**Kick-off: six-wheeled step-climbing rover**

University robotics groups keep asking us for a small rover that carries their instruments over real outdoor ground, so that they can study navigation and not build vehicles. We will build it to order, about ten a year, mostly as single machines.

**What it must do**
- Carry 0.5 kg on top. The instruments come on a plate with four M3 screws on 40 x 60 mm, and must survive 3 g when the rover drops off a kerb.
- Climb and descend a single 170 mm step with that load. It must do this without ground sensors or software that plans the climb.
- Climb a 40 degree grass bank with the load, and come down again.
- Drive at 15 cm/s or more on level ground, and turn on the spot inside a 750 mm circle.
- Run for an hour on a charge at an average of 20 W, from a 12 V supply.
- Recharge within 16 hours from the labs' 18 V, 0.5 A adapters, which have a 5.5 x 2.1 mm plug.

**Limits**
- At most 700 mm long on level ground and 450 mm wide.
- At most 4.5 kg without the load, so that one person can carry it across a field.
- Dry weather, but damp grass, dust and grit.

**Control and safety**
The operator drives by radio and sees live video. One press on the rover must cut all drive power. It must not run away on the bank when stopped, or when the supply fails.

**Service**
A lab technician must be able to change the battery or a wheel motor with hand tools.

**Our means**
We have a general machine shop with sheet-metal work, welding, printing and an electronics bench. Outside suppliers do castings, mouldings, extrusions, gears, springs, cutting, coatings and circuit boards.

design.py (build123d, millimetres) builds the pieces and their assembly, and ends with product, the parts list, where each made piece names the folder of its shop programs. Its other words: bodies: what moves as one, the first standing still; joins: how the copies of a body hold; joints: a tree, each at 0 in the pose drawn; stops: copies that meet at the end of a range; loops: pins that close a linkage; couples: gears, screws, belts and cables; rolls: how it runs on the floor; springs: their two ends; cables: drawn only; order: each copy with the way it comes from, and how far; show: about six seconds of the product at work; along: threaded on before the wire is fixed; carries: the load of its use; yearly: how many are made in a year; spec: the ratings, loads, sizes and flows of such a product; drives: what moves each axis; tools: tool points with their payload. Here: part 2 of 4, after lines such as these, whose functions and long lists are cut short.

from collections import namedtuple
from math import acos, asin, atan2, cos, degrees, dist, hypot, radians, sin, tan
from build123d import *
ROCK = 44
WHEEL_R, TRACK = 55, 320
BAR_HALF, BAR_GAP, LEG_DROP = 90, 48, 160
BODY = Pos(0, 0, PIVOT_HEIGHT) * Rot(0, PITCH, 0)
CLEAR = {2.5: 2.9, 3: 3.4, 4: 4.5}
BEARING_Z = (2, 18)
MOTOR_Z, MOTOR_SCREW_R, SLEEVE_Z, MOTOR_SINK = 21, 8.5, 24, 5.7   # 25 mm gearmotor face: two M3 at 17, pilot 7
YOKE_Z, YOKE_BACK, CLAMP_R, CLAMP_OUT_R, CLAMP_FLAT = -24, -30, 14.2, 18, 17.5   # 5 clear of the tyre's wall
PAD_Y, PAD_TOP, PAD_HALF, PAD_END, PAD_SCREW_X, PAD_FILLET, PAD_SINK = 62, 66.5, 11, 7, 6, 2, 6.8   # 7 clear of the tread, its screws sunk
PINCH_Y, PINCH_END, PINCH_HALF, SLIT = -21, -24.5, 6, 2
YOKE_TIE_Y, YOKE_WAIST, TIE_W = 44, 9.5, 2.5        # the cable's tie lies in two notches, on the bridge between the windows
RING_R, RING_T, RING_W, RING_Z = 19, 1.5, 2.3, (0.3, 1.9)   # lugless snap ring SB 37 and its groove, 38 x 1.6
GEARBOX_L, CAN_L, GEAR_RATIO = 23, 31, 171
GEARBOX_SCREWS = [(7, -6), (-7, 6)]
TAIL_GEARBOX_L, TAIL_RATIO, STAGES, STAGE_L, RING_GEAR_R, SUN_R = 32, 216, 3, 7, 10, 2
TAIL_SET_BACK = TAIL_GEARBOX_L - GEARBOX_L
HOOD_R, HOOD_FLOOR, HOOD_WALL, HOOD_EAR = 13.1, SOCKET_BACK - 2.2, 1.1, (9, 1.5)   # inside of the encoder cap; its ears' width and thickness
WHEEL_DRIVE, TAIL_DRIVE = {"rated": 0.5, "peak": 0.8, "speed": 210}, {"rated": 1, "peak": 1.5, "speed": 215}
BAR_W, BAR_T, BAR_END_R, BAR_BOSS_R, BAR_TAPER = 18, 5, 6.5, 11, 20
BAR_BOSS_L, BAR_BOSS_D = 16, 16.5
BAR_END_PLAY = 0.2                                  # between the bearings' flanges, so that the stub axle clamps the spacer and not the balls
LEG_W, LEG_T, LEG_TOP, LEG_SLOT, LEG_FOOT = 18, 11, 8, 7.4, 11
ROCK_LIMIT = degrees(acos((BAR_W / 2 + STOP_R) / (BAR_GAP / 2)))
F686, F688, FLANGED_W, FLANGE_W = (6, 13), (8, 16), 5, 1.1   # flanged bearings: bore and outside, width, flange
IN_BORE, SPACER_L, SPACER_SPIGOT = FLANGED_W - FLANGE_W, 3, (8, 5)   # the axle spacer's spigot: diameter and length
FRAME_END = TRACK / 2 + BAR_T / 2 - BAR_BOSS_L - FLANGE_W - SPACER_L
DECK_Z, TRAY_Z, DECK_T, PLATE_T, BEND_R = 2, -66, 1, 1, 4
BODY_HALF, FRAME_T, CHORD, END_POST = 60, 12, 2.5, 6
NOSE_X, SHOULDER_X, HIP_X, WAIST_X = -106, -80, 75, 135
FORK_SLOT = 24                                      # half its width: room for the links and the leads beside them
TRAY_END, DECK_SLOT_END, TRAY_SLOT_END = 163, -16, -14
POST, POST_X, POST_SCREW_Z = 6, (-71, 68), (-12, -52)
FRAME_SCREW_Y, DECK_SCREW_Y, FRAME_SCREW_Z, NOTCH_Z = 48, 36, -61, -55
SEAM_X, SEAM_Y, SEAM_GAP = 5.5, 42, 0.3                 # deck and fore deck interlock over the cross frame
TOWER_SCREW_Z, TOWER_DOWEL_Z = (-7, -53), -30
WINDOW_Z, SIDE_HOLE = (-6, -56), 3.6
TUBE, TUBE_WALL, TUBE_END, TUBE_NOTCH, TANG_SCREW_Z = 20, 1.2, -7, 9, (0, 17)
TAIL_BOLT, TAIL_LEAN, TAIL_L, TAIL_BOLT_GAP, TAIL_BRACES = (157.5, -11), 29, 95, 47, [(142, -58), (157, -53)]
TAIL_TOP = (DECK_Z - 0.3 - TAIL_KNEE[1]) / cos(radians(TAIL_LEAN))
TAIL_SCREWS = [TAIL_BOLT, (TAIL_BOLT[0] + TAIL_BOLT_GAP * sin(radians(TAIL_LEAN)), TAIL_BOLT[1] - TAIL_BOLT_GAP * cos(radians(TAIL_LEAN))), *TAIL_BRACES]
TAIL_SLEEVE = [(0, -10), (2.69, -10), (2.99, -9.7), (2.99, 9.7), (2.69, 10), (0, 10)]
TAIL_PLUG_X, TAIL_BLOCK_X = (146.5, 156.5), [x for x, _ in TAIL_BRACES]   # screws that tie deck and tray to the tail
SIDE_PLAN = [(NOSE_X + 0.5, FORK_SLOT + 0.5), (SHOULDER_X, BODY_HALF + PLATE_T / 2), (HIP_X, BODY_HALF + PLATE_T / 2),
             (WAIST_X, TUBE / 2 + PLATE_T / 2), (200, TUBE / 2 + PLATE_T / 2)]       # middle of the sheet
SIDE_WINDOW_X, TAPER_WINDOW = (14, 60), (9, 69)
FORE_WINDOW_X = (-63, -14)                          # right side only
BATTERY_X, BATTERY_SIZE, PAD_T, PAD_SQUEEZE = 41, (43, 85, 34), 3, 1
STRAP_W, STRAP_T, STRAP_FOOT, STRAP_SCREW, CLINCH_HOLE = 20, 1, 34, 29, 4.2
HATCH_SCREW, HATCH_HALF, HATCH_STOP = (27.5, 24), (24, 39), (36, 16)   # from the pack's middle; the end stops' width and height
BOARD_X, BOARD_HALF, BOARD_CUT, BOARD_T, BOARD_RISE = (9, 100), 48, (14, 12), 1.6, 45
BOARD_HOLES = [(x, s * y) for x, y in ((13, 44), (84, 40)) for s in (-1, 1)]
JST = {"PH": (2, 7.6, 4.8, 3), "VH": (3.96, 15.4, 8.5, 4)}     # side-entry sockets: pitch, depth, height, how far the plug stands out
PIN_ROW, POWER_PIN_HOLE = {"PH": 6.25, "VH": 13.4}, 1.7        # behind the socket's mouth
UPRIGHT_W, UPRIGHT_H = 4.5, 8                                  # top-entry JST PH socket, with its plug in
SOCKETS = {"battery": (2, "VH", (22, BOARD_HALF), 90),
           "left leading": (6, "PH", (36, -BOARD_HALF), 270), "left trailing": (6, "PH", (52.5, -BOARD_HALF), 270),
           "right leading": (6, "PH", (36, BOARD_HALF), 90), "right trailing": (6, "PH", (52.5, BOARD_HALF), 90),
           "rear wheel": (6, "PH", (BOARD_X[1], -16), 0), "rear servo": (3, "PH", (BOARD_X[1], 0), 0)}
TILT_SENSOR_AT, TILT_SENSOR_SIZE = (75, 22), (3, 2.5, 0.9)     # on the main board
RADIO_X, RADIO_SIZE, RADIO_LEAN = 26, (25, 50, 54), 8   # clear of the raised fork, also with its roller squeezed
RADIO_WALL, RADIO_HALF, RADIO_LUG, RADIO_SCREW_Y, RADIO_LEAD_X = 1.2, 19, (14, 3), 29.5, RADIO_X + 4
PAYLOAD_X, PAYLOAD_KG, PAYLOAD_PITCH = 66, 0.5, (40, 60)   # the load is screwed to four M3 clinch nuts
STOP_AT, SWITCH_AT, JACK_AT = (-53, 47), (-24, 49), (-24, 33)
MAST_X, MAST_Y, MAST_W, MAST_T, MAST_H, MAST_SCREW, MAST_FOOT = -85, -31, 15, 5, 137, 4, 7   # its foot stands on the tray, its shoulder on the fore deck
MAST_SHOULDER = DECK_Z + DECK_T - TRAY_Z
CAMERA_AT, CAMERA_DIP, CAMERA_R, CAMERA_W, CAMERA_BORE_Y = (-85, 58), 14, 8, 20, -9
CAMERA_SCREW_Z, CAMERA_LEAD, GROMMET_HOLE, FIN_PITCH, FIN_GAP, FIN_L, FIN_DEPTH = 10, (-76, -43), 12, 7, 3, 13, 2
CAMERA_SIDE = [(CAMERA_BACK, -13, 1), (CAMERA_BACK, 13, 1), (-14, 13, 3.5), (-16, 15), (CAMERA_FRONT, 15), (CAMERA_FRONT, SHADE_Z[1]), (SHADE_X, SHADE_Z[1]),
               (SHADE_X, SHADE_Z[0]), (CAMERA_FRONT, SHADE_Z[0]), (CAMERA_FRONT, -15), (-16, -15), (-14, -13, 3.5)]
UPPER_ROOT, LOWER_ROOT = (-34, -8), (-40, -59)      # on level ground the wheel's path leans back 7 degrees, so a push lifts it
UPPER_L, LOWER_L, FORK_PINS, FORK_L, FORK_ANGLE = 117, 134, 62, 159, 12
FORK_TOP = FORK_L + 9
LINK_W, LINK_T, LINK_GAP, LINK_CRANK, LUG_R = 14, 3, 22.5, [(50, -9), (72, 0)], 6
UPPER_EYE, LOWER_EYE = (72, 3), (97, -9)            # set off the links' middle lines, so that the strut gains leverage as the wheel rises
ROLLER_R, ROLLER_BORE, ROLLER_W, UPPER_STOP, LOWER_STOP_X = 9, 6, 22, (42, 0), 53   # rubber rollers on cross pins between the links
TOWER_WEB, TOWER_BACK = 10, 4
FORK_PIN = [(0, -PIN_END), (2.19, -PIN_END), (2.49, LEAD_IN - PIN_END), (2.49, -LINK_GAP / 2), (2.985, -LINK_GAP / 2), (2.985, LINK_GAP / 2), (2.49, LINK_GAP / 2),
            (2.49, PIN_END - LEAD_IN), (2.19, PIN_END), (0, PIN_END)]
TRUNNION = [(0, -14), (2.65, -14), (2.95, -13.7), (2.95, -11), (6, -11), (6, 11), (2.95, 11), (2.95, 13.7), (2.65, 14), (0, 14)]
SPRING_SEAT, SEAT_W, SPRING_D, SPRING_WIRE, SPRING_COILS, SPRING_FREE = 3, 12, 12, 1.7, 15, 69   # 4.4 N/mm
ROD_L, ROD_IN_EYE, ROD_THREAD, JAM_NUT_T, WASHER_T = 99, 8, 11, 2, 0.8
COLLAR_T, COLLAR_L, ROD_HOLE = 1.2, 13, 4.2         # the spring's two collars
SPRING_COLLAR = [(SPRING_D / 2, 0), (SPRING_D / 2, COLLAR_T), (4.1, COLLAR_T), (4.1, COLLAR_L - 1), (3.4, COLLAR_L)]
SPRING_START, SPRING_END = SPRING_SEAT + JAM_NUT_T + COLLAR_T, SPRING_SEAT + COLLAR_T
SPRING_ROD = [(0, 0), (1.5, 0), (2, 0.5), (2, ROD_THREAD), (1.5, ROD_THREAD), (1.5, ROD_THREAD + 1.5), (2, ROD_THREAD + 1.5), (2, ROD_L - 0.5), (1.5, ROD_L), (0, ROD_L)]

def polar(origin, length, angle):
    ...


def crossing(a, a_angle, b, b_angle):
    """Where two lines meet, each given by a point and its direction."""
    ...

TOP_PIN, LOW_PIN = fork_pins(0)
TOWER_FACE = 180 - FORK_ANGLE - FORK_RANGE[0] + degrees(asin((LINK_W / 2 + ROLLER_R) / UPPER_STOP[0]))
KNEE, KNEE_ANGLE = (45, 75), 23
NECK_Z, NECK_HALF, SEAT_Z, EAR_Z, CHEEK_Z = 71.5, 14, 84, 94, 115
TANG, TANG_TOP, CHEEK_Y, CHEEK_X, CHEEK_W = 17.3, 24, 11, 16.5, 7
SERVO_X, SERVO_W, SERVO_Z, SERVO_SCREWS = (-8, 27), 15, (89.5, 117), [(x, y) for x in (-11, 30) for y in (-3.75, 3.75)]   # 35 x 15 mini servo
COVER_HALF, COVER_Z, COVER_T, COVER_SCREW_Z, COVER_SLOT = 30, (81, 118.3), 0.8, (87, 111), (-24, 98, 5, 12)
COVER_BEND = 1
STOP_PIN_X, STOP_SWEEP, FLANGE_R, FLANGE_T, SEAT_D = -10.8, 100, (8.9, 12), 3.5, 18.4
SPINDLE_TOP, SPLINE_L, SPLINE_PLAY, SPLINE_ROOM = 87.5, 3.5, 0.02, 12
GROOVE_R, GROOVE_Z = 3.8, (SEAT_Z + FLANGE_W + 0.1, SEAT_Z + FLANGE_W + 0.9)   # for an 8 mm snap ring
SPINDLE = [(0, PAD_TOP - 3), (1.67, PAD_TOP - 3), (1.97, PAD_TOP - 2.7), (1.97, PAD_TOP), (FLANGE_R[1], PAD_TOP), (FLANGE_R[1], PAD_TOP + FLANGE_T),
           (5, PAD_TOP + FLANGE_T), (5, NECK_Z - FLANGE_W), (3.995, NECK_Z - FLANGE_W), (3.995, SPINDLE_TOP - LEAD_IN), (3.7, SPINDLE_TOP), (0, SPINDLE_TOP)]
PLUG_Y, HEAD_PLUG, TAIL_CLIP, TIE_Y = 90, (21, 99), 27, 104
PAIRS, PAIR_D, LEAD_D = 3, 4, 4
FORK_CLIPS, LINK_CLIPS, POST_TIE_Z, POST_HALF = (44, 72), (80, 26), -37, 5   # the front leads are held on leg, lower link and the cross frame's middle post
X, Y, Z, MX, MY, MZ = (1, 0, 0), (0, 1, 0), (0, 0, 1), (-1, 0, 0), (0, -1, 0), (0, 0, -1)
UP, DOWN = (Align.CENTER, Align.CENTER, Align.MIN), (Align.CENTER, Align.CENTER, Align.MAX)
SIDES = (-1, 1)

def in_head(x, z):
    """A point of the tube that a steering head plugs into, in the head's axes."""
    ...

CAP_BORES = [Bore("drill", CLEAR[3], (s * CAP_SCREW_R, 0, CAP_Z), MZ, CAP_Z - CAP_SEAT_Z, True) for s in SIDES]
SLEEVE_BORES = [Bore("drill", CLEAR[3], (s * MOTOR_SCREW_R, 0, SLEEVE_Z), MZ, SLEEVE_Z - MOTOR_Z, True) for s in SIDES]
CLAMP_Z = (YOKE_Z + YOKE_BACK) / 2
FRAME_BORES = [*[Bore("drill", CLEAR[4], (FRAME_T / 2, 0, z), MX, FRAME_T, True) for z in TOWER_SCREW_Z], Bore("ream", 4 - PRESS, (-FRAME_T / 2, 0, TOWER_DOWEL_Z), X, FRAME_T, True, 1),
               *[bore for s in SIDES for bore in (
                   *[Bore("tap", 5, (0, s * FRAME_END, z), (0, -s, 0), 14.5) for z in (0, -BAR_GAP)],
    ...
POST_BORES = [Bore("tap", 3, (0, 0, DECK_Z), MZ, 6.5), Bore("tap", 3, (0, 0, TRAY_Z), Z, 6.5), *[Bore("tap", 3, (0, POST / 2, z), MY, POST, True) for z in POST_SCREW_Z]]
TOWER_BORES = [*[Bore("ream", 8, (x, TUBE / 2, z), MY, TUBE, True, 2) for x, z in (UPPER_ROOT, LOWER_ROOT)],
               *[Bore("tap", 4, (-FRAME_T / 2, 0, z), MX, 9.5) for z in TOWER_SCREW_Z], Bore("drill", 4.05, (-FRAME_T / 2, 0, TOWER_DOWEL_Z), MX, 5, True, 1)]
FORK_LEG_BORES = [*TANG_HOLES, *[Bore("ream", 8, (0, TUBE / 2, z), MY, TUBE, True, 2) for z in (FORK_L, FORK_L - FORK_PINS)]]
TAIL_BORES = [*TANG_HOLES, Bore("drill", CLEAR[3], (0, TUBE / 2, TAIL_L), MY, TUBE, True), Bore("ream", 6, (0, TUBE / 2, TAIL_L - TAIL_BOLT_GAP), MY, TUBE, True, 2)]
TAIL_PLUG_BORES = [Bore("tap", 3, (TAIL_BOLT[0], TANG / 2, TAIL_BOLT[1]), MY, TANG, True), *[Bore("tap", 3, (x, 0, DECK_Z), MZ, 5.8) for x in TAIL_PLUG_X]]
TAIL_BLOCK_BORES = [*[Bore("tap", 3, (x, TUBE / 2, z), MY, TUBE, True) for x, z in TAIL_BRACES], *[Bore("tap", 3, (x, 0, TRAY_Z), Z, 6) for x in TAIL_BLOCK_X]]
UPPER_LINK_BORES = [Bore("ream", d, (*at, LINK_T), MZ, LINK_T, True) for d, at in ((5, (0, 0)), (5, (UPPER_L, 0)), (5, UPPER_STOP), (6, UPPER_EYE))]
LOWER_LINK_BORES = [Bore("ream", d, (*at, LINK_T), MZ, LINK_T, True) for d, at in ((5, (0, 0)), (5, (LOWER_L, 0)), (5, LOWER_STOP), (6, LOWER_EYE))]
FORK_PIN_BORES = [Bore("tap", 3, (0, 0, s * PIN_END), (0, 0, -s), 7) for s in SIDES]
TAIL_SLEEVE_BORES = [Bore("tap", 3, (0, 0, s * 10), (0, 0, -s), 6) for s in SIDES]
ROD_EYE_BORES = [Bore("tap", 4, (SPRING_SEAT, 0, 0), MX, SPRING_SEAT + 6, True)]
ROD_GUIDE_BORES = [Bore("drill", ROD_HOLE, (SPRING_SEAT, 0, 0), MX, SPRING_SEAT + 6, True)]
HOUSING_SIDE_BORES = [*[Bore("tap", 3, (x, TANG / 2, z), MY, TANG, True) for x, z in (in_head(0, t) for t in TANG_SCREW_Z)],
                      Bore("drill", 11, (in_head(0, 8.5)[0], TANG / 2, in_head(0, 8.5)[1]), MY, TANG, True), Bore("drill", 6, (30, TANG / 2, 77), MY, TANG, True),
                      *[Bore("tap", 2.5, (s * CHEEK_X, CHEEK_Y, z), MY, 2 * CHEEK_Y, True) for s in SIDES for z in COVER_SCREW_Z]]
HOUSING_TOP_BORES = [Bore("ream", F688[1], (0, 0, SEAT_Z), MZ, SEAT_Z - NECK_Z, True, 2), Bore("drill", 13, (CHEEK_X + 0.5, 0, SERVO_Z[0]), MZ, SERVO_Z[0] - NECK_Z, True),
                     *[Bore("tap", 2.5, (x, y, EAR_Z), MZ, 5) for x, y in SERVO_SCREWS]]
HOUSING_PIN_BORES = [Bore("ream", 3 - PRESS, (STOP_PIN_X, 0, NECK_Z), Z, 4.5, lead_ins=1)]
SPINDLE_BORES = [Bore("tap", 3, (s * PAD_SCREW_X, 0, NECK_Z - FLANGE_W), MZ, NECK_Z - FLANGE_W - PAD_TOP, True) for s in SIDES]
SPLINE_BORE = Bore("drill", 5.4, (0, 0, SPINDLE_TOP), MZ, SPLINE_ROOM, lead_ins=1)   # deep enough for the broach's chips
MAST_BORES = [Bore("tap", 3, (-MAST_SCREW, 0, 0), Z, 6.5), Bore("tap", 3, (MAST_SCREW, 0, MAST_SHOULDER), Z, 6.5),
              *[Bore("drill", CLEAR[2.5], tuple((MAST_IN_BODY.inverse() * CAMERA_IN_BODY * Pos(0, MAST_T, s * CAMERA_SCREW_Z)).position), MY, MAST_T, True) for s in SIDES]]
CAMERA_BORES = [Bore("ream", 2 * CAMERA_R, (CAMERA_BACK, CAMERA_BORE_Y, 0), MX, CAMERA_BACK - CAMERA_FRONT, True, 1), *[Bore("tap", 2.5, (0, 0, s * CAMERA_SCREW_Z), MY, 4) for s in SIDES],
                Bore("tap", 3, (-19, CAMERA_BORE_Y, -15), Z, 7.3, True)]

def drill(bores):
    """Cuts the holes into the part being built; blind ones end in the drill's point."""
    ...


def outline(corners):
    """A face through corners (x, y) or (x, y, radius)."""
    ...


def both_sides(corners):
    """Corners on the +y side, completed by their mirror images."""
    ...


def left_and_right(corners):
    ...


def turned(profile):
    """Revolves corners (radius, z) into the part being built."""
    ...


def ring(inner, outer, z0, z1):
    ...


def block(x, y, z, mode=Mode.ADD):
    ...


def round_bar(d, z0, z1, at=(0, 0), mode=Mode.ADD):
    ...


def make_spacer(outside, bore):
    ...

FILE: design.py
# ================================================================ body
def make_cross_frame():
    """The bulkhead and both outriggers; sketched in (y, z)."""
    low, end = -BAR_GAP - 4, FRAME_END
    top, bottom, post, r = DECK_Z - CHORD, low + CHORD, end - END_POST, 2.8
    rim = [(BODY_HALF, TRAY_Z), (BODY_HALF, low, r), (end - 26, low), (end - 18, low - 1), (end - 8, -BAR_GAP - 6), (end, -BAR_GAP - 6), (end, 6), (end - 8, 6), (end - 20, 5), (end - 28, DECK_Z)]
    bay = [(POST_HALF, DECK_Z - 3, r), (29, DECK_Z - 3, r), (32, DECK_Z - 5), (55, DECK_Z - 5, r), (55, -55, r), (51, TRAY_Z + 5, r), (43, TRAY_Z + 5), (40, TRAY_Z + 3, r), (POST_HALF, TRAY_Z + 3, r)]
    upper = [(59, top, r), (end - 23, top, r), (59, bottom + 2.5, r)]
    lower = [(59, bottom, r), (end - 20, bottom, r), (end - 20, 4.5 - BAR_GAP), (post, 5.5 - BAR_GAP, r), (post, -5.5, r), (end - 25.6, -4.5, r)]
    with BuildPart() as frame:
        extrude(Plane.YZ * outline(left_and_right(rim)), FRAME_T / 2, both=True)
        for window in (bay, upper, lower):
            for s in SIDES:
                extrude(Plane.YZ * outline([(s * y, *rest) for y, *rest in window]), FRAME_T, both=True, mode=Mode.SUBTRACT)
        drill(FRAME_BORES)
    return frame.part


def tail_face(z, side):
    """Where the tail's front (-1) or rear (1) face crosses the height z."""
    return TAIL_BOLT[0] + (TAIL_BOLT[1] - z) * tan(radians(TAIL_LEAN)) + side * TUBE / 2 / cos(radians(TAIL_LEAN))


SIDE_TAB = [(tail_face(DECK_Z, 1), DECK_Z), (tail_face(-60, 1), -60, 2), (168, -60, 2), (163, TRAY_Z, 2)]
SIDE_HOLES = [*[(x, z) for x in POST_X for z in POST_SCREW_Z], (0, FRAME_SCREW_Z), *TAIL_SCREWS]


SIDE_NOTCH = left_and_right([(FRAME_T / 2 + 0.3, NOTCH_Z, 0.5), (FRAME_T / 2 + 0.3, DECK_Z + 1)])


def side_window(start, end):
    return [(start, WINDOW_Z[0], 5), (end, WINDOW_Z[0], 5), (end, WINDOW_Z[1], 5), (start, WINDOW_Z[1], 5)]


def side_sheet():
    """What both side plates share, on the right side."""
    with BuildPart() as plate:
        with BuildSketch(Plane.XY.offset(TRAY_Z)):
            with BuildLine():
                FilletPolyline(*SIDE_PLAN, radius=BEND_R + PLATE_T / 2)
            trace(line_width=PLATE_T)
        extrude(amount=DECK_Z - TRAY_Z, dir=Z)
        with BuildSketch(Plane.XZ):
            add(outline([*SIDE_TAB, (150, TRAY_Z), (150, -80), (210, -80), (210, DECK_Z)]))
            add(outline(SIDE_NOTCH))
            add(outline(side_window(*SIDE_WINDOW_X)))
            with Locations(*SIDE_HOLES):
                Circle(SIDE_HOLE / 2)
        extrude(amount=100, both=True, mode=Mode.SUBTRACT)
    return plate.part


def make_side_plate_right():
    """With a window to the switches' terminals."""
    sheet = side_sheet()
    with BuildPart() as plate:
        add(sheet)
        extrude(Plane.XZ * outline(side_window(*FORE_WINDOW_X)), 100, both=True, mode=Mode.SUBTRACT)
    return plate.part


def make_side_plate_left():
    """The mirror image, with a window to the rear plugs in its taper."""
    (x0, y0), (x1, y1) = SIDE_PLAN[2:4]
    taper, sheet = Plane((x0, -y0, 0), x_dir=(x1 - x0, y0 - y1, 0), z_dir=(y0 - y1, x0 - x1, 0)), side_sheet()
    with BuildPart() as plate:
        mirror(sheet, Plane.XZ)
        extrude(taper * outline(side_window(*TAPER_WINDOW)), PLATE_T, both=True, mode=Mode.SUBTRACT)
    return plate.part


EDGE_Y = BODY_HALF + PLATE_T
POSTS = [(x, s * (BODY_HALF - POST / 2)) for x in POST_X for s in SIDES]
FRAME_SCREWS = [(0, s * FRAME_SCREW_Y) for s in SIDES]
RADIO_SCREWS = [(RADIO_X, s * RADIO_SCREW_Y) for s in SIDES]
STRAP_SCREWS = [(BATTERY_X + s * STRAP_SCREW, 0) for s in SIDES]
HATCH_SCREWS = [(BATTERY_X + e * HATCH_SCREW[0], s * HATCH_SCREW[1]) for e in SIDES for s in SIDES]
PAYLOAD_NUTS = [(PAYLOAD_X + e * PAYLOAD_PITCH[0] / 2, s * PAYLOAD_PITCH[1] / 2) for e in SIDES for s in SIDES]
MAST_FOOT_SCREW, MAST_SHOULDER_SCREW = [(MAST_X + s * MAST_SCREW, MAST_Y) for s in SIDES]
FORE_DECK_SCREWS = POSTS[:2] + FRAME_SCREWS
DECK_SCREWS = [*POSTS[2:], *[(0, s * DECK_SCREW_Y) for s in SIDES], *[(x, 0) for x in TAIL_PLUG_X]]
TRAY_SCREWS = [*POSTS, *FRAME_SCREWS, *[(x, 0) for x in TAIL_BLOCK_X]]


def nose_plan(slot_end):
    return [(slot_end, FORK_SLOT, 2), (NOSE_X - 0.8, FORK_SLOT, 0.5), (SHOULDER_X - 0.4, EDGE_Y, 4.5)]


def tail_plan(end):
    return [(HIP_X + 0.3, EDGE_Y, 4.5), (WAIST_X + 0.3, TUBE / 2 + PLATE_T, 3), (end, TUBE / 2 + PLATE_T, 1)]


def seam(gap):
    """From the side's edge inward, moved by the gap toward the deck."""
    return [(SEAM_X + gap, EDGE_Y), (SEAM_X + gap, SEAM_Y - gap), (gap - SEAM_X, SEAM_Y - gap)]


def holes(*sets):
    """Cuts round holes, each set a diameter and its places, into the sketch being built."""
    for d, places in sets:
        with Locations(*places):
            Circle(d / 2, mode=Mode.SUBTRACT)


def make_fore_deck():
    """It stays on the hull, with the switches and the mast."""
    with BuildPart() as deck:
        with BuildSketch():
            add(outline(both_sides([*nose_plan(DECK_SLOT_END), *seam(-SEAM_GAP / 2)])))
            holes((CLEAR[3], [*FORE_DECK_SCREWS, MAST_SHOULDER_SCREW]), (16.3, [STOP_AT]), (6.3, [SWITCH_AT]), (8.3, [JACK_AT]), (GROMMET_HOLE, [CAMERA_LEAD]))
            with Locations(MAST_FOOT_SCREW):
                Rectangle(MAST_FOOT + 0.6, MAST_T + 0.6, mode=Mode.SUBTRACT)
        extrude(amount=DECK_T)
    return deck.part


def make_deck():
    """The lid over the board. Screwed to cross frame, posts and tail plug, it braces the tail sideways."""
    with BuildPart() as deck:
        with BuildSketch():
            add(outline(both_sides([*seam(SEAM_GAP / 2)[::-1], *tail_plan(tail_face(DECK_Z, 1))])))
            holes((CLEAR[3], DECK_SCREWS), (CLINCH_HOLE, RADIO_SCREWS + PAYLOAD_NUTS))
            with Locations((RADIO_LEAD_X, 0)):
                SlotOverall(15, 8, rotation=90, mode=Mode.SUBTRACT)
        extrude(amount=DECK_T)
    return deck.part


def make_tray():   # from the nose to the tail block, with the battery's opening
    with BuildPart() as tray:
        with BuildSketch():
            add(outline(both_sides([*nose_plan(TRAY_SLOT_END), *tail_plan(TRAY_END)])))
            holes((CLEAR[3], [*TRAY_SCREWS, *STRAP_SCREWS, *BOARD_HOLES, MAST_FOOT_SCREW]), (CLINCH_HOLE, HATCH_SCREWS))
            with Locations((BATTERY_X, 0)):
                RectangleRounded(BATTERY_SIZE[0] + 2, BATTERY_SIZE[1] + 4, 1, mode=Mode.SUBTRACT)
            with Locations(*[(-38, s * 43) for s in SIDES]):
                RectangleRounded(54, 24, 5, mode=Mode.SUBTRACT)
            add(outline(both_sides([(82, 31, 5), (92, 31, 5), (122, 6, 4)])), mode=Mode.SUBTRACT)
        extrude(amount=DECK_T)
    return tray.part


HATCH_STOP_Y = BATTERY_SIZE[1] / 2 + 0.3 + STRAP_T / 2
HATCH_PATH = left_and_right([(HATCH_STOP_Y, HATCH_STOP[1]), (HATCH_STOP_Y, -STRAP_T / 2)])[::-1]


def hatch_plan():
    """The hatch's flat part, with four ears for its screws."""
    (x, y), (half_x, half_y) = HATCH_SCREW, HATCH_HALF
    quarter = [(half_x, y - 5, 1), (x + 4.5, y - 5, 3), (x + 4.5, y + 5, 3), (half_x, y + 5, 1), (half_x, half_y, 2)]
    with BuildSketch() as plan:
        add(outline(both_sides(left_and_right(quarter))))
        holes((CLEAR[3], [(e * x, s * y) for e in SIDES for s in SIDES]))
    return plan.sketch


def make_battery_hatch():   # it presses the pack up into the strap, and its bent ends stop it sideways
    with BuildPart() as hatch:
        with BuildSketch(Plane.YZ):
            with BuildLine():
                FilletPolyline(*HATCH_PATH, radius=1.5 * STRAP_T)
            trace(line_width=STRAP_T)
        extrude(amount=HATCH_STOP[0] / 2, both=True)
        extrude(hatch_plan(), STRAP_T, MZ)
    return hatch.part


def make_corner_post():
    with BuildPart() as post:
        block((-POST / 2, POST / 2), (-POST / 2, POST / 2), (TRAY_Z, DECK_Z))
        drill(POST_BORES)
    return post.part


TUBE_NOTCH_SHAPE = left_and_right([(TUBE / 2 - TUBE_WALL, TUBE_END - TUBE / 2), (TUBE / 2 - TUBE_WALL, TUBE_NOTCH, 2.6)])


def square_tube(top):
    """20 x 20 tube from below the knee up to top, notched for a steering head's tang."""
    with BuildSketch() as section:
        Rectangle(TUBE, TUBE)
        Rectangle(TUBE - 2 * TUBE_WALL, TUBE - 2 * TUBE_WALL, mode=Mode.SUBTRACT)
    extrude(Plane.XY.offset(TUBE_END) * section.sketch, top - TUBE_END)
    extrude(Plane.YZ.offset(-TUBE / 2) * outline(TUBE_NOTCH_SHAPE), TUBE_WALL, mode=Mode.SUBTRACT)


def make_tail():
    with BuildPart() as tail:
        square_tube(TAIL_TOP + TUBE)
        split(bisect_by=Plane((0, 0, TAIL_TOP), z_dir=(-sin(radians(TAIL_LEAN)), 0, cos(radians(TAIL_LEAN)))), keep=Keep.BOTTOM)
        drill(TAIL_BORES)
    return tail.part


def tail_plug_side():
    (x, z), inset = TAIL_BOLT, (TUBE - TANG) / 2 / cos(radians(TAIL_LEAN))
    on_face = lambda height, side: (tail_face(height, side) - side * inset, height)
    return outline([on_face(DECK_Z, -1), on_face(DECK_Z, 1), on_face(DECK_Z - 5, 1), (x + 3, z - 3.2, 2), (x - 3, z - 3.2, 2), on_face(DECK_Z - 9.5, -1)])


def make_tail_plug():   # fills the tail's top end and takes the deck's two rear screws
    with BuildPart() as plug:
        extrude(Plane.XZ * tail_plug_side(), TANG / 2, both=True)
        drill(TAIL_PLUG_BORES)
    return plug.part


def tail_block_side():
    ((x0, z0), (x1, z1)), wall, foot = TAIL_BRACES, 3.2, TRAY_Z + 3
    return outline([(x0 - wall, TRAY_Z), (x1 + wall, TRAY_Z), (x1 + wall, z1 + wall, 3), (x1 - wall, z1 + wall, 3), (x1 - wall, foot, 3.2),
                    (x0 + wall, foot, 3.2), (x0 + wall, z0 + wall, 3), (x0 - wall, z0 + wall, 3)])


def make_tail_block():   # between the side plates; it takes the tray's two rear screws
    with BuildPart() as brace:
        extrude(Plane.XZ * tail_block_side(), TUBE / 2, both=True)
        drill(TAIL_BLOCK_BORES)
    return brace.part


def make_tail_sleeve():
    with BuildPart() as sleeve:
        turned(TAIL_SLEEVE)
        drill(TAIL_SLEEVE_BORES)
    return sleeve.part


STRAP_HALF, STRAP_H = BATTERY_SIZE[0] / 2 + 1, BATTERY_SIZE[2] + 2 * (PAD_T - PAD_SQUEEZE) - DECK_T
STRAP_PATH = left_and_right([(STRAP_FOOT, STRAP_T / 2), (STRAP_HALF + STRAP_T / 2, STRAP_T / 2), (STRAP_HALF + STRAP_T / 2, STRAP_H + STRAP_T / 2)])


def make_battery_strap():
    with BuildPart() as strap:
        with BuildSketch(Plane.XZ):
            with BuildLine():
                FilletPolyline(*STRAP_PATH, radius=1.5 * STRAP_T)
            trace(line_width=STRAP_T)
        extrude(amount=STRAP_W / 2, both=True)
        for s in SIDES:
            round_bar(CLINCH_HOLE, 0, STRAP_T, (s * STRAP_SCREW, 0), Mode.SUBTRACT)
    return strap.part


def make_battery_pad():
    with BuildPart() as pad:
        with BuildSketch():
            RectangleRounded(BATTERY_SIZE[0] - 4, STRAP_W, 2)
        extrude(amount=PAD_T)
    return pad.part


def make_battery():   # two layers of five 17 x 43 cells in shrink sleeve
    with BuildPart() as pack:
        with BuildSketch(Plane.YZ):
            RectangleRounded(*BATTERY_SIZE[1:], 8.5, align=(Align.CENTER, Align.MIN))
        extrude(amount=BATTERY_SIZE[0] / 2, both=True)
    return pack.part


BOARD_OUTLINE = both_sides([(BOARD_X[0], BOARD_HALF), (BOARD_X[1] - BOARD_CUT[0], BOARD_HALF), (BOARD_X[1], BOARD_HALF - BOARD_CUT[1])])


def make_main_board():
    with BuildPart() as board:
        extrude(outline(BOARD_OUTLINE), BOARD_T)
        for at in BOARD_HOLES:
            round_bar(3.2, 0, BOARD_T, at, Mode.SUBTRACT)
        x, y = SOCKETS["battery"][2]
        for s in SIDES:
            round_bar(POWER_PIN_HOLE, 0, BOARD_T, (x + s * JST["VH"][0] / 2, y - PIN_ROW["VH"]), Mode.SUBTRACT)
    return board.part


def make_connector(ways, family):
    """A side-entry JST socket with its plug in; the mouth is at the origin and faces +x."""
    pitch, deep, high, out = JST[family]
    half = (ways - 1) * pitch / 2 + 1.95
    with BuildPart() as pair:
        block((-deep, 0), (-half, half), (0, high))
        block((0, out), (0.5 - half, half - 0.5), (0.4, high - 0.4))
        block((0, out - 1), (-1, 1), (high - 0.4, high))
    return pair.part


def make_upright_socket(ways):
    """A top-entry JST PH socket with its plug in; its row runs along y."""
    half = (ways - 1) * JST["PH"][0] / 2 + 1.95
    with BuildPart() as pair:
        block((-UPRIGHT_W / 2, UPRIGHT_W / 2), (-half, half), (0, UPRIGHT_H - 2))
        block((0.45 - UPRIGHT_W / 2, UPRIGHT_W / 2 - 0.45), (0.5 - half, half - 0.5), (UPRIGHT_H - 2, UPRIGHT_H))
    return pair.part


def make_tilt_sensor():
    length, width, height = TILT_SENSOR_SIZE
    with BuildPart() as sensor:
        block((-length / 2, length / 2), (-width / 2, width / 2), (0, height))
    return sensor.part


def make_radio_case():
    (length, width, height), wall = RADIO_SIZE, RADIO_WALL
    lean = Rot(0, -RADIO_LEAN, 0)
    with BuildPart() as case:
        with Locations(lean * Pos(0, 0, -5)):
            Box(length, width, height + 5, align=UP)
        fillet(case.edges().filter_by(lambda e: e.center().Z > 0), 2)
        with Locations(lean * Pos(0, 0, -6)):
            Box(length - 2 * wall, width - 2 * wall, height + 6 - wall, align=UP, mode=Mode.SUBTRACT)
        for s in SIDES:
            with Locations(lean * Pos(0, s * (RADIO_HALF + 1.5), -4)):        # rails for the module
                Box(5, 7, height + 4 - wall / 2, align=UP)
            with Locations(lean * Pos(0, s * (RADIO_HALF - 1.2), -4)):
                Box(2.1, 3, height + 4 - wall, align=UP, mode=Mode.SUBTRACT)
            extrude(outline([(x * RADIO_LUG[0] / 2, s * y, *r) for x, y, *r in left_and_right([(1, width / 2 - 1), (1, RADIO_SCREW_Y + 4, 3)])]), RADIO_LUG[1], Z)
            round_bar(CLEAR[3], 0, RADIO_LUG[1], (0, s * RADIO_SCREW_Y), Mode.SUBTRACT)
        split(bisect_by=Plane.XY)
    return case.part


def make_radio():
    with BuildPart() as radio:
        block((-0.8, 0.8), (-RADIO_HALF, RADIO_HALF), (0.2, RADIO_SIZE[2] - RADIO_WALL - 0.2))
        block((0.8, 4), (-11, 11), (26, 44))
        block((0.8, 5.6), (-6, 6), (16, 23))
    return radio.part


MAST_SIDE = [(-MAST_W / 2, 0), (MAST_FOOT - MAST_W / 2, 0), (MAST_FOOT - MAST_W / 2, MAST_SHOULDER), (MAST_W / 2, MAST_SHOULDER), (MAST_W / 2, MAST_H), (-MAST_W / 2, MAST_H)]


def make_camera_mast():
    with BuildPart() as mast:
        extrude(Plane.XZ * outline(MAST_SIDE), MAST_T / 2, both=True)
        drill(MAST_BORES)
    return mast.part


def make_camera_housing():
    """Finned block with a front plate and a sun shade; it looks along -x and lies against the mast at y = 0."""
    with BuildPart() as housing:
        extrude(Plane.XZ * outline(CAMERA_SIDE), CAMERA_W)
        with BuildSketch(Plane.XZ.offset(CAMERA_W)):
            with GridLocations(0, FIN_PITCH, 1, 3):
                SlotOverall(2 * FIN_L, FIN_GAP)
        extrude(amount=-FIN_DEPTH, mode=Mode.SUBTRACT)
        drill(CAMERA_BORES)
    return housing.part


def make_camera():
    with BuildPart() as camera:
        turned([(0, -9), (CAMERA_R - 0.03, -9), (CAMERA_R - 0.03, 44), (6.5, 44), (5, 41), (0, 41)])
    return camera.part


# ================================================================ fork
def tower_side():
    """A closed frame: its sloping front face takes the rollers."""
    (ux, uz), (lx, lz), r, back = UPPER_ROOT, LOWER_ROOT, LINK_W / 2, -FRAME_T / 2
    face, inside = polar(UPPER_ROOT, r, TOWER_FACE - 90), polar(UPPER_ROOT, 0.5, TOWER_FACE - 90)
    at_height = lambda start, z: crossing(start, TOWER_FACE, (0, z), 0)
    with BuildSketch() as side:
        add(outline([(back, uz + r), (ux, uz + r), face, (*at_height(face, lz - r), r), (lx + 10, lz - r), (back, TOWER_SCREW_Z[1] - 4.5)]))
        with Locations(UPPER_ROOT):
            Circle(r)
        add(outline([(*at_height(inside, uz - 7.5), 5.1), (ux + 11, uz - 7.5), (ux + 14, TOWER_SCREW_Z[0] - 4.5, 3.1), (back - TOWER_BACK, TOWER_SCREW_Z[0] - 4.5, 5.1), (back - TOWER_BACK, TOWER_SCREW_Z[1] + 4.5, 5.1),
                     (lx + 12, TOWER_SCREW_Z[1] + 4.5), (lx + 9, lz + 7.5, 3.1), (*at_height(inside, lz + 7.5), 5.1)]), mode=Mode.SUBTRACT)
    return side.sketch


def make_fork_tower():
    with BuildPart() as tower:
        extrude(Plane.XZ * tower_side(), TOWER_WEB / 2, both=True)
        with BuildSketch(Plane.XZ):
            with Locations(UPPER_ROOT, LOWER_ROOT):
                Circle(LINK_W / 2)
        extrude(amount=TUBE / 2, both=True)
        drill(TOWER_BORES)
    return tower.part


def make_fork_leg():
    with BuildPart() as leg:
        square_tube(FORK_TOP)
        drill(FORK_LEG_BORES)
    return leg.part


def lug(eye):
    """A rounded tooth on a link's edge, round the strut's eye."""
    (x, y), side = eye, 1 if eye[1] > 0 else -1
    tip = y + side * LUG_R / cos(radians(40))
    half = abs(tip) / tan(radians(40))
    return outline([(x - half, 0), (x + half, 0), (x, tip, LUG_R)])


def make_upper_link():
    with BuildPart() as link:
        with BuildSketch():
            with Locations((UPPER_L / 2, 0)):
                SlotCenterToCenter(UPPER_L, LINK_W)
            add(lug(UPPER_EYE))
        extrude(amount=LINK_T)
        drill(UPPER_LINK_BORES)
    return link.part


def make_lower_link():
    """Cranked so that it passes the upper root at full lift."""
    with BuildPart() as link:
        with BuildSketch():
            with BuildLine():
                FilletPolyline((0, 0), *LINK_CRANK, (LOWER_L, 0), radius=15)
            trace(line_width=LINK_W)
            with Locations((0, 0), (LOWER_L, 0)):
                Circle(LINK_W / 2)
            add(lug(LOWER_EYE))
        extrude(amount=LINK_T, dir=Z)
        drill(LOWER_LINK_BORES)
    return link.part


def make_fork_roller():
    with BuildPart() as roller:
        turned(ring(ROLLER_BORE / 2, ROLLER_R, -ROLLER_W / 2, ROLLER_W / 2))
    return roller.part

def make_spring_collar():
    return make_spacer(SPRING_COLLAR, ROD_HOLE)


def make_fork_pin():
    with BuildPart() as pin:
        turned(FORK_PIN)
        drill(FORK_PIN_BORES)
    return pin.part


def make_trunnion(bores):
    with BuildPart() as trunnion:
        turned(TRUNNION)
        block((SPRING_SEAT, 7), (-7, 7), (-SEAT_W / 2, SEAT_W / 2), Mode.SUBTRACT)
        drill(bores)
    return trunnion.part


def make_rod_eye():
    return make_trunnion(ROD_EYE_BORES)


def make_rod_guide():
    return make_trunnion(ROD_GUIDE_BORES)


def make_spring_rod():
    with BuildPart() as rod:
        turned(SPRING_ROD)
    return rod.part


def link_place(root, pin):
    """A link's axes in the body: x from its root to its front pin, y upward, z to the right."""
    return Plane((root[0], 0, root[1]), x_dir=(pin[0] - root[0], 0, pin[1] - root[1]), z_dir=Y).location


UPPER_LINK, LOWER_LINK = link_place(UPPER_ROOT, TOP_PIN), link_place(LOWER_ROOT, LOW_PIN)
STRUT_TOP, STRUT_FOOT = (UPPER_LINK * Pos(*UPPER_EYE)).position, (LOWER_LINK * Pos(*LOWER_EYE)).position
STRUT_L = (STRUT_FOOT - STRUT_TOP).length
SPRING_FITTED = STRUT_L - SPRING_START - SPRING_END


def make_fork_spring():
    with BuildPart() as spring:
        turned(ring(SPRING_D / 2 - SPRING_WIRE, SPRING_D / 2, 0, SPRING_FITTED))
    return spring.part


# ================================================================ steering head
CHEEK_IN, CHEEK_OUT = CHEEK_X - CHEEK_W / 2, CHEEK_X + CHEEK_W / 2
SERVO_ROOM, SEAT_HALF, SERVO_FLOOR = SERVO_W / 2 + 0.3, 0.3 - SERVO_X[0], SERVO_Z[0] - 0.2


def housing_side():
    half, knee, inner, outer = TANG / 2, tan(radians(KNEE_ANGLE)), CHEEK_IN, CHEEK_OUT
    on_tang = lambda x, z: (in_head(x, 0)[0] + (z - in_head(x, 0)[1]) * knee, z)
    side = [(-NECK_HALF, NECK_Z), on_tang(half, NECK_Z), in_head(half, TANG_TOP - 1), in_head(half - 1, TANG_TOP), in_head(1 - half, TANG_TOP), in_head(-half, TANG_TOP - 1),
            (*on_tang(-half, 83), 2.6), (33, 83, 2.6), (33, EAR_Z), (SERVO_X[1] + 0.3, EAR_Z), (SERVO_X[1] + 0.3, 81, 2.6), (outer, 81, 2.6), (outer, CHEEK_Z), (inner, CHEEK_Z),
            (inner, SEAT_Z, 2.6), (-SEAT_HALF, SEAT_Z, 2.6), (-SEAT_HALF, EAR_Z), (-inner, EAR_Z, 2.6), (-inner, CHEEK_Z), (-outer, CHEEK_Z), (-outer, 83), (-NECK_HALF, 80, 2.6)]
    return outline(side)


def make_steering_housing():
    with BuildPart() as housing:
        extrude(Plane.XZ * housing_side(), CHEEK_Y, both=True)
        for s in SIDES:
            block((CHEEK_OUT, 2 * KNEE[0]), (s * TANG / 2, s * CHEEK_Y), (NECK_Z, CHEEK_Z), Mode.SUBTRACT)
        block((0, CHEEK_OUT), (-SERVO_ROOM, SERVO_ROOM), (SERVO_FLOOR, CHEEK_Z), Mode.SUBTRACT)
        block((-CHEEK_OUT, 0), (-SERVO_ROOM, SERVO_ROOM), (EAR_Z, CHEEK_Z), Mode.SUBTRACT)
        round_bar(SEAT_D, SEAT_Z, EAR_Z, mode=Mode.SUBTRACT)
        drill(HOUSING_SIDE_BORES + HOUSING_TOP_BORES + HOUSING_PIN_BORES)
    return housing.part


COVER_PATH = left_and_right([(CHEEK_Y + COVER_T / 2, COVER_Z[0]), (CHEEK_Y + COVER_T / 2, COVER_Z[1] - COVER_T / 2)])


def make_steering_cover():
    with BuildPart() as cover:
        with BuildSketch(Plane.YZ):
            with BuildLine():
                FilletPolyline(*COVER_PATH, radius=COVER_BEND + COVER_T / 2)
            trace(line_width=COVER_T)
        extrude(amount=COVER_HALF, both=True)
        with BuildSketch(Plane.XZ):
            with Locations(*[(s * CHEEK_X, z) for s in SIDES for z in COVER_SCREW_Z]):
                Circle(CLEAR[2.5] / 2)
            with Locations(COVER_SLOT[:2]):
                SlotOverall(COVER_SLOT[3], COVER_SLOT[2], rotation=90)
        extrude(amount=CHEEK_Y + 2, both=True, mode=Mode.SUBTRACT)
    return cover.part


def flange_cut_out():
    """Its ends meet the stop pin just beyond the steering's range."""
    far = FLANGE_R[1] + 5
    with BuildSketch() as cut:
        add(outline([(0, 0), polar((0, 0), far, 180 - STOP_SWEEP), (-far, far), (-far, -far), polar((0, 0), far, 180 + STOP_SWEEP)]))
        Circle(FLANGE_R[0], mode=Mode.SUBTRACT)
        fillet([v for v in cut.vertices() if v.X > 0 and abs(hypot(v.X, v.Y) - FLANGE_R[0]) < 0.01], 1.6)
    return cut.sketch


def spline_25t(grow):
    """The corners of the 25-tooth spline of hobby servos, 5.9 across; a stock rotary broach cuts it."""
    return [polar((0, 0), (2.95 if k % 2 else 2.7) + grow, k * 7.2) for k in range(50)]


def make_spindle():
    with BuildPart() as spindle:
        turned(SPINDLE)
        revolve(Plane.XZ * outline(ring(GROOVE_R, 5, *GROOVE_Z)), Axis.Z, mode=Mode.SUBTRACT)
        extrude(Plane.XY.offset(PAD_TOP) * flange_cut_out(), FLANGE_T, mode=Mode.SUBTRACT)
        drill([*SPINDLE_BORES, SPLINE_BORE])
        extrude(Plane.XY.offset(SPINDLE_TOP) * outline(spline_25t(SPLINE_PLAY)), -SPLINE_L, mode=Mode.SUBTRACT)
    return spindle.part


def make_spindle_ring():
    with BuildPart() as clip:
        turned(ring(GROOVE_R, 4.8, GROOVE_Z[0], GROOVE_Z[0] + 0.7))
        block((-1, 1), (0, 5), GROOVE_Z, Mode.SUBTRACT)
    return clip.part


def make_servo():
    with BuildPart() as servo:
        block(SERVO_X, (-SERVO_W / 2, SERVO_W / 2), SERVO_Z)
        fillet(servo.edges().filter_by(Axis.Z), 1)
        block((SERVO_X[0] - 5, SERVO_X[1] + 5.5), (-SERVO_W / 2 + 1, SERVO_W / 2 - 1), (EAR_Z, EAR_Z + 2))
        round_bar(12, SERVO_Z[0] - 1.5, SERVO_Z[0])
        round_bar(6.05, SERVO_Z[0] - 1.5, SERVO_Z[0] + 8, mode=Mode.SUBTRACT)
        for at in SERVO_SCREWS:
            round_bar(2.8, EAR_Z, EAR_Z + 2, at, Mode.SUBTRACT)
    return servo.part


def make_servo_output():
    with BuildPart() as output:
        round_bar(6, SERVO_Z[0] - 1.6, SERVO_Z[0] + 7.95)
        extrude(Plane.XY.offset(SERVO_Z[0] - 1.6) * outline(spline_25t(0)), -SPLINE_L)
    return output.part


# ================================================================ small bought parts
def shank(d, length):
    return [(d / 2, 0), (d / 2, 0.12 * d - length), (0.38 * d, -length), (0, -length)]


def make_screw(kind, d, length):
    heads = {"button": [(0, 0.55 * d), (0.38 * d, 0.55 * d), (0.86 * d, 0.22 * d), (0.95 * d, 0.08 * d), (0.95 * d, 0)],
             "cap": [(0, d), (0.83 * d, d), (0.9 * d, 0.9 * d), (0.9 * d, 0)]}
    sunk = {"countersunk": 1.12, "small countersunk": 0.92}
    with BuildPart() as screw:
        if kind in sunk:
            turned([(0, 0), (sunk[kind] * d, 0), (d / 2, (0.5 - sunk[kind]) * d), *shank(d, length)[1:]])
        else:
            turned([*heads.get(kind, [(0, 0)]), *shank(d, length)])
        top = heads.get(kind, [(0, 0)])[0][1]
        with BuildSketch(Plane.XY.offset(top)):
            RegularPolygon((0.25 if kind == "set" else 0.32) * d, 6, major_radius=False)
        extrude(amount=-0.4 * d, mode=Mode.SUBTRACT)
    return screw.part


def make_washer(bore, outside, thickness):
    with BuildPart() as washer:
        turned(ring(bore / 2, outside / 2, 0, thickness))
    return washer.part


def make_lock_nut():
    with BuildPart() as nut:
        with BuildSketch():
            RegularPolygon(3.5, 6, major_radius=False)
        extrude(amount=3.2)
        round_bar(6.4, 3.2, 5)
        round_bar(4, 0, 5, mode=Mode.SUBTRACT)
    return nut.part


def make_clinch_nut():
    with BuildPart() as nut:
        turned([(1.5, -0.9), (2.1, -0.9), (2.1, 0), (3.15, 0), (3.15, 1.5), (1.5, 1.5)])
    return nut.part


def make_dowel(d, length):
    with BuildPart() as dowel:
        turned([(0, 0), (0.4 * d, 0), (d / 2, 0.1 * d), (d / 2, length - 0.1 * d), (0.4 * d, length), (0, length)])
    return dowel.part


def make_board_spacer():
    with BuildPart() as spacer:
        with BuildSketch():
            RegularPolygon(2.5, 6, major_radius=False)
            Circle(1.5, mode=Mode.SUBTRACT)
        extrude(amount=BOARD_RISE)
    return spacer.part


def make_stop_button():
    with BuildPart() as button:
        turned([(0, 20), (8, 19.5), (12, 16), (12, 12), (6, 12), (6, 5), (9.5, 5), (9.5, 0), (8, 0), (8, -22), (0, -22)])
        block((-5, 5), (-0.4, 0.4), (-22, -28))
    return button.part


def make_panel_nut(d, across, high):
    with BuildPart() as nut:
        with BuildSketch():
            RegularPolygon(across / 2, 6, major_radius=False)
            Circle(d / 2, mode=Mode.SUBTRACT)
        extrude(amount=high)
    return nut.part


def make_main_switch():
    with BuildPart() as switch:
        block((-5, 5), (-0.4, 0.4), (-15, -10))
        block((-6.5, 6.5), (-6.3, 6.3), (-10, 0))
        turned([(0, 0), (3, 0), (3, 8), (1.35, 8), (1.6, 16.5), (0, 17.7)])
    return switch.part


def make_charging_socket():
    with BuildPart() as jack:
        turned([(0, -13), (3.25, -13), (3.25, -8), (4, -8), (4, 0), (5, 0), (5, 2), (2.8, 2), (2.8, -7), (0, -7)])
    return jack.part


def make_grommet():   # slit, so that it goes round the lead after the plug has passed the hole
    r = GROMMET_HOLE / 2
    with BuildPart() as grommet:
        turned([(3, -1.5), (r + 1, -1.5), (r + 1, 0), (r, 0), (r, DECK_T), (r + 1.5, DECK_T), (r + 1.5, DECK_T + 1.5), (3, DECK_T + 1.5)])
        block((0, 2 * r), (-0.1, 0.1), (-2, 3), Mode.SUBTRACT)
    return grommet.part


def make_cable_clip():
    """Self-adhesive saddle on z = 0; cables pass along x."""
    with BuildPart() as clip:
        block((-4, 4), (-5, 5), (0, 6.2))
        block((-4, 4), (-4, 4), (0.8, 5.4), Mode.SUBTRACT)
    return clip.part


def make_cable_tie():
    """Round the outrigger's lower chord and the two cables that lie on it."""
    half, high = FRAME_T / 2 + 0.3, CHORD + LEAD_D + 0.4
    with BuildPart() as tie:
        with BuildSketch():
            add(outline(left_and_right([(half + 1, -1, 1), (half + 1, high + 1, 4)])))
            add(outline(left_and_right([(half, 0), (half, high, 3)])), mode=Mode.SUBTRACT)
        extrude(amount=TIE_W / 2, both=True)
        block((-2.2, 2.2), (-1, -4), (-2.2, 2.2))
    return tie.part


def make_tie_round(inside):
    """A cable tie drawn tight round the corners (x, y) or (x, y, radius); its head lies on the first side."""
    (x0, y0, *_), (x1, y1, *_) = inside[:2]
    room = outline(inside)
    with BuildPart() as tie:
        with BuildSketch():
            add(room)
            offset(amount=1)
            add(room, mode=Mode.SUBTRACT)
        extrude(amount=TIE_W / 2, both=True)
        with Locations(Plane(((x0 + x1) / 2, (y0 + y1) / 2, 0), x_dir=Z, z_dir=(y1 - y0, x0 - x1, 0))):
            Box(4.4, 4.4, 3.5, align=UP)
    return tie.part


def make_yoke_tie():   # round the yoke's waist and the flat cable on its back, which lies on y = 0
    thick, half = YOKE_Z - YOKE_BACK, PAIRS * PAIR_D / 2
    return make_tie_round([(YOKE_WAIST, 0), (YOKE_WAIST, thick), (-YOKE_WAIST, thick), (-YOKE_WAIST, 0), (-half, -PAIR_D, 2), (half, -PAIR_D, 2)])


def make_post_tie():   # round the cross frame's middle post, the tower's back and both front leads
    front, back, over = -FRAME_T / 2 - TOWER_BACK, FRAME_T / 2, -POST_HALF - LEAD_D
    return make_tie_round([(back, POST_HALF), (front, POST_HALF), (front, -POST_HALF), (-6, over + 1.2, 2), (0, over - 0.5, 3), (back, -POST_HALF)])


def make_inline_plug():
    """Six-way wire-to-wire pair on an adhesive base at z = 0: flat cable in at -x, round cable out at +x."""
    with BuildPart() as plug:
        block((-6, 6), (-7, 7), (0, 5.5))
        block((-3, 3), (-2, 2), (5.5, 6.3))
    return plug.part


# ================================================================ putting it together
PLACES, BODIES, JOINS, JOINTS, LOOPS, COUPLES, STOPS, DRIVES, CABLES = {}, {"frame": []}, [], [], [], [], [], [], []
FLIP = Rot(180, 0, 0)


def put(piece, body, place, *joins):
    """Adds a copy of the piece to a body, joined to each (other copy, how), and returns its name."""
    PLACES.setdefault(piece, []).append(place)
    copy = f"{piece}-{len(PLACES[piece])}"
    BODIES.setdefault(body, []).append(copy)
    JOINS.extend([copy, other, how] for other, how in joins)
    return copy


def point(place, at=(0, 0, 0)):
    return [round(v, 4) for v in (place * Pos(*at)).position]


def way(place, along=Z):
    return [round(v, 6) for v in (place * Pos(*along)).position - place.position]


def facing(at, along, x_dir=None):
    """A place whose z points along the given direction."""
    return Plane(at, x_dir=x_dir, z_dir=along).location


def step(copies, place=None, along=Z, travel=30, **more):
    copies = [copies] if isinstance(copies, str) else list(copies)
    return {"put": copies, **({} if place is None else {"from": way(place, along), "travel": travel}), **more}


def group(name, steps, place, along, travel):
    return [{"group": name, "steps": steps}, step("@" + name, place, along, travel)]


def hinge(name, on, moves, place, along=Z, **more):
    JOINTS.append({"name": name, "type": "hinge", "on": on, "moves": moves, "at": point(place), "axis": way(place, along), **more})


def flanged_bearing(kind, place, housing, outer_body, inner_body):
    rings = [put(f"{kind} bearing outer", outer_body, place, (housing, "press")), put(f"{kind} bearing seal", outer_body, place), put(f"{kind} bearing inner", inner_body, place)]
    return step(rings, place, Z, 16)


def motor_place(name, axle):
    """Where a wheel's motor, encoder and plug stand."""
    return axle * Pos(0, 0, -TAIL_SET_BACK * (name == "rear"))


def gearmotor(name, carrier, place, spun):
    """A wheel's gearmotor with its joints and its drive. Returns the steps that build it, and its encoder."""
    body, rotor_body, back, tail = name + " wheel", name + " rotor", motor_place(name, place), name == "rear"
    piece = lambda word: "Tail " + word if tail else word.capitalize()
    stator, rotor, encoder = put(piece("motor stator"), carrier, back), put(piece("motor rotor"), rotor_body, back), put(piece("encoder"), carrier, back)
    box, shaft, pinion = put(piece("gearbox"), carrier, place), put(piece("gearbox shaft"), body, spun), put(piece("gearbox pinion"), rotor_body, back, (rotor, "press"))
    if tail:
        steps = [step([stator, rotor, encoder, box, shaft, pinion])]
    else:
        # Motor, gearbox and encoder are bought as one unit; these steps are its maker's
        screws = [put("Gearbox screw", carrier, place * Pos(x, y, MOTOR_Z - GEARBOX_L + 17.5)) for x, y in GEARBOX_SCREWS]
        steps = [step([stator, rotor, encoder]), step([box, shaft, pinion], place, Z, 10), step(screws, place, Z, 30)]
    along = Z if way(place)[1] < 0 else MZ
    hinge(name + " drive", carrier, body, place, along)
    hinge(name + " motor", carrier, rotor_body, back * Pos(0, 0, MOTOR_Z - GEARBOX_L - CAN_L / 2), along)
    COUPLES.append({"follows": name + " motor", "drive": name + " drive", "ratio": TAIL_RATIO if tail else GEAR_RATIO, "between": [pinion, shaft], "unit": True})
    DRIVES.append({"joint": name + " drive", "by": [stator, rotor], **(TAIL_DRIVE if tail else WHEEL_DRIVE)})
    return steps, encoder


def wheel(name, carrier, yoke, place, spin):
    """A wheel with its gearmotor, built aside and clamped in its yoke."""
    body, spun = name + " wheel", place * Rot(0, 0, spin)
    sleeve = put("Motor sleeve", carrier, place, (yoke, "clamp"))
    hub = put("Wheel hub", body, spun)
    races = [[put("Wheel bearing inner", carrier, place * Pos(0, 0, z)), put("Wheel bearing outer", body, place * Pos(0, 0, z), (hub, "press"))] for z in BEARING_Z]
    motor, encoder = gearmotor(name, carrier, place, spun)
    motor_screws = [put("Motor screw", carrier, place * Pos(*bore.at)) for bore in SLEEVE_BORES]
    snap_ring = put("Snap ring", body, spun * Pos(0, 0, (sum(RING_Z) - RING_T) / 2), (hub, "snap"))
    cap = put("Wheel cap", body, spun)
    rim = put("Rim", body, spun, (cap, "glue"))
    tyre = [put("Tyre", body, spun, (rim, "glue")), put("Tyre foam", body, spun)]
    cap_screws = [put("Cap screw", body, spun * Pos(*bore.at)) for bore in CAP_BORES]
    pinch = put("Pinch screw", carrier, place * facing((PINCH_HALF, PINCH_Y, CLAMP_Z), X))
    tread = group(name + " tread", [step(rim), step(tyre, place, Z, 45), step(cap, place, Z, 15)], place, Z, 60)
    # Each bearing is pressed into the hub by its outer ring, the second with a drift that stops on the hub's end; the sleeve slides in between them.
    core = [step(sleeve), *group(name + " gearmotor", motor, place, MZ, 70), step(motor_screws, place, Z, 12), step(put("Drive dog", body, spun), place, Z, 12)]
    steps = [step(hub), step(races[1], place, MZ, 30), *group(name + " sleeve", core, place, MZ, 45), step(races[0], place, MZ, 60), step(snap_ring, place, MZ, 60),
             *tread, step(cap_screws, place, Z, 10)]
    keys = [step(put("Key screw", carrier, place * facing((s * (CLAMP_FLAT + HOOD_EAR[1]), 0, CLAMP_Z), (s, 0, 0))), place, (s, 0, 0), 10) for s in SIDES]
    hood = put("Tail encoder cap" if name == "rear" else "Encoder cap", carrier, place)
    return [*group(name + " wheel unit", steps, place, Z, 80), step(hood, place, MZ, 30), *keys, step(pinch, place, X, 16),
            step(put("Encoder plug", carrier, motor_place(name, place), (encoder, "snap")), place, Y, 12),
            step(put("Yoke tie", carrier, place * facing((0, YOKE_TIE_Y, YOKE_BACK), MY, X), (yoke, "tie")), in_place="tied")]


def yoke_on(body, place, screw):
    """A yoke with its two screws, screwed up under a leg or spindle."""
    yoke = put("Yoke", body, place)
    screws = [put(screw, body, place * facing((s * PAD_SCREW_X, PAD_Y, 0), MY)) for s in SIDES]
    return yoke, [step(yoke, place, MY, 10), step(screws, place, MY, 14)]


def bogie(side, s):
    """One side's two bars, two legs and wheels. s is -1 on the left and 1 on the right."""
    out, steps, late, bars = (0, s, 0), [], [], {}
    middle = BODY * Pos(0, s * TRACK / 2, 0)
    for level, z in (("upper", 0), ("lower", -BAR_GAP)):
        body, place = f"{side} {level} bar", middle * Pos(0, 0, z) * Rot(0, ROCK, 0) * facing((0, 0, 0), out, (-s, 0, 0))
        bars[level] = bar = put("Bogie bar", body, place)
        inner_face = place * Pos(0, 0, BAR_T / 2 - BAR_BOSS_L)
        parts = [step(bar), flanged_bearing("Pivot", inner_face * FLIP, bar, body, "frame"), step(put("Bearing spacer", "frame", inner_face * Pos(0, 0, IN_BORE)), place, Z, 16),
                 flanged_bearing("Pivot", place * Pos(0, 0, BAR_T / 2 + BAR_END_PLAY), bar, body, "frame")]
        for face in (Pos(0, 0, BAR_T / 2), Pos(0, 0, -BAR_T / 2) * FLIP):
            parts.append(step([put("Bar bush", body, place * Pos(e * BAR_HALF, 0, 0) * face, (bar, "press")) for e in SIDES], place * face, Z, 8))
        axis = BODY * facing((0, s * FRAME_END, z), out, X)
        steps += [step(put("Axle spacer", "frame", axis, ("Cross frame-1", "press")), axis, Z, 10), *group(body, parts, axis, Z, 24),
                  step(put("Stub axle", "frame", axis * Pos(0, 0, SPACER_L + BAR_BOSS_L + BAR_END_PLAY + 2 * FLANGE_W)), axis, Z, 38)]
        # The ground sets a bogie's angle.
        hinge(f"{side} bogie" + " lower" * (z < 0), "frame", body, place, (0, 0, s), **({"range": [-ROCK_LIMIT - ROCK, ROCK_LIMIT - ROCK], "holds_by": "load"} if z == 0 else {}))
    post = BODY * facing((0, s * FRAME_END, -BAR_GAP / 2), out)
    dowel = put("Bogie stop pin", "frame", post * Pos(0, 0, -END_POST), ("Cross frame-1", "press"))
    between_bars = post * Pos(0, 0, TRACK / 2 - FRAME_END)
    collar = put("Stop collar", "frame", between_bars, (dowel, "press"))
    steps += group(f"{side} stop", [step(collar), step(dowel, post, MZ, 10), step(put("Buffer", "frame", between_bars), post, Z, 6)], post, Z, 30)
    STOPS.extend({"joint": f"{side} bogie", "at": e * ROCK_LIMIT - ROCK, "between": [bars["upper"], collar]} for e in SIDES)
    for end, e, spin in (("leading", -1, 10), ("trailing", 1, 70)):
        name, body = f"{side} {end}", f"{side} {end} leg"
        x, z = polar((0, 0), e * BAR_HALF, -ROCK)
        top = middle * Pos(x, 0, z)
        leg = put("Bogie leg", body, top * Rot(0, 0, 90 + 90 * e))
        axle = top * Pos(0, 0, -LEG_DROP) * facing((0, 0, 0), out, (-s, 0, 0))
        yoke, fitting = yoke_on(body, axle, "Leg screw")
        dowel = put("Leg dowel", body, axle * facing((0, PAD_TOP - 4, 0), Y), (yoke, "press"))
        plug = put("Inline plug", body, axle * facing((0, PLUG_Y, -LEG_T / 2), MZ, Y), (leg, "glue"))
        steps += group(body, [step(leg), step(dowel, axle, MY, 10), *fitting, step(plug, axle, MZ, 10)], top, (e, 0, 0), 40)
        for drop in (0, -BAR_GAP):
            head = top * facing((0, s * LEG_T / 2, drop), out, X)
            back = head * Pos(0, 0, -LEG_T) * FLIP
            steps += [step(put("Link pin", body, head), head, Z, 22), step(put("Pin washer", body, back), back, Z, 10), step(put("Lock nut", body, back * Pos(0, 0, WASHER_T)), back, Z, 10)]
        hinge(f"{name} knee", f"{side} upper bar", body, top, Y)
        LOOPS.append({"between": [f"{side} lower bar", body], "at": point(top, (0, 0, -BAR_GAP)), "axis": way(top, Y)})
        late += wheel(name, body, yoke, axle, spin)
        bogie_cables(name, body, s, e, top, axle)
    return steps + late
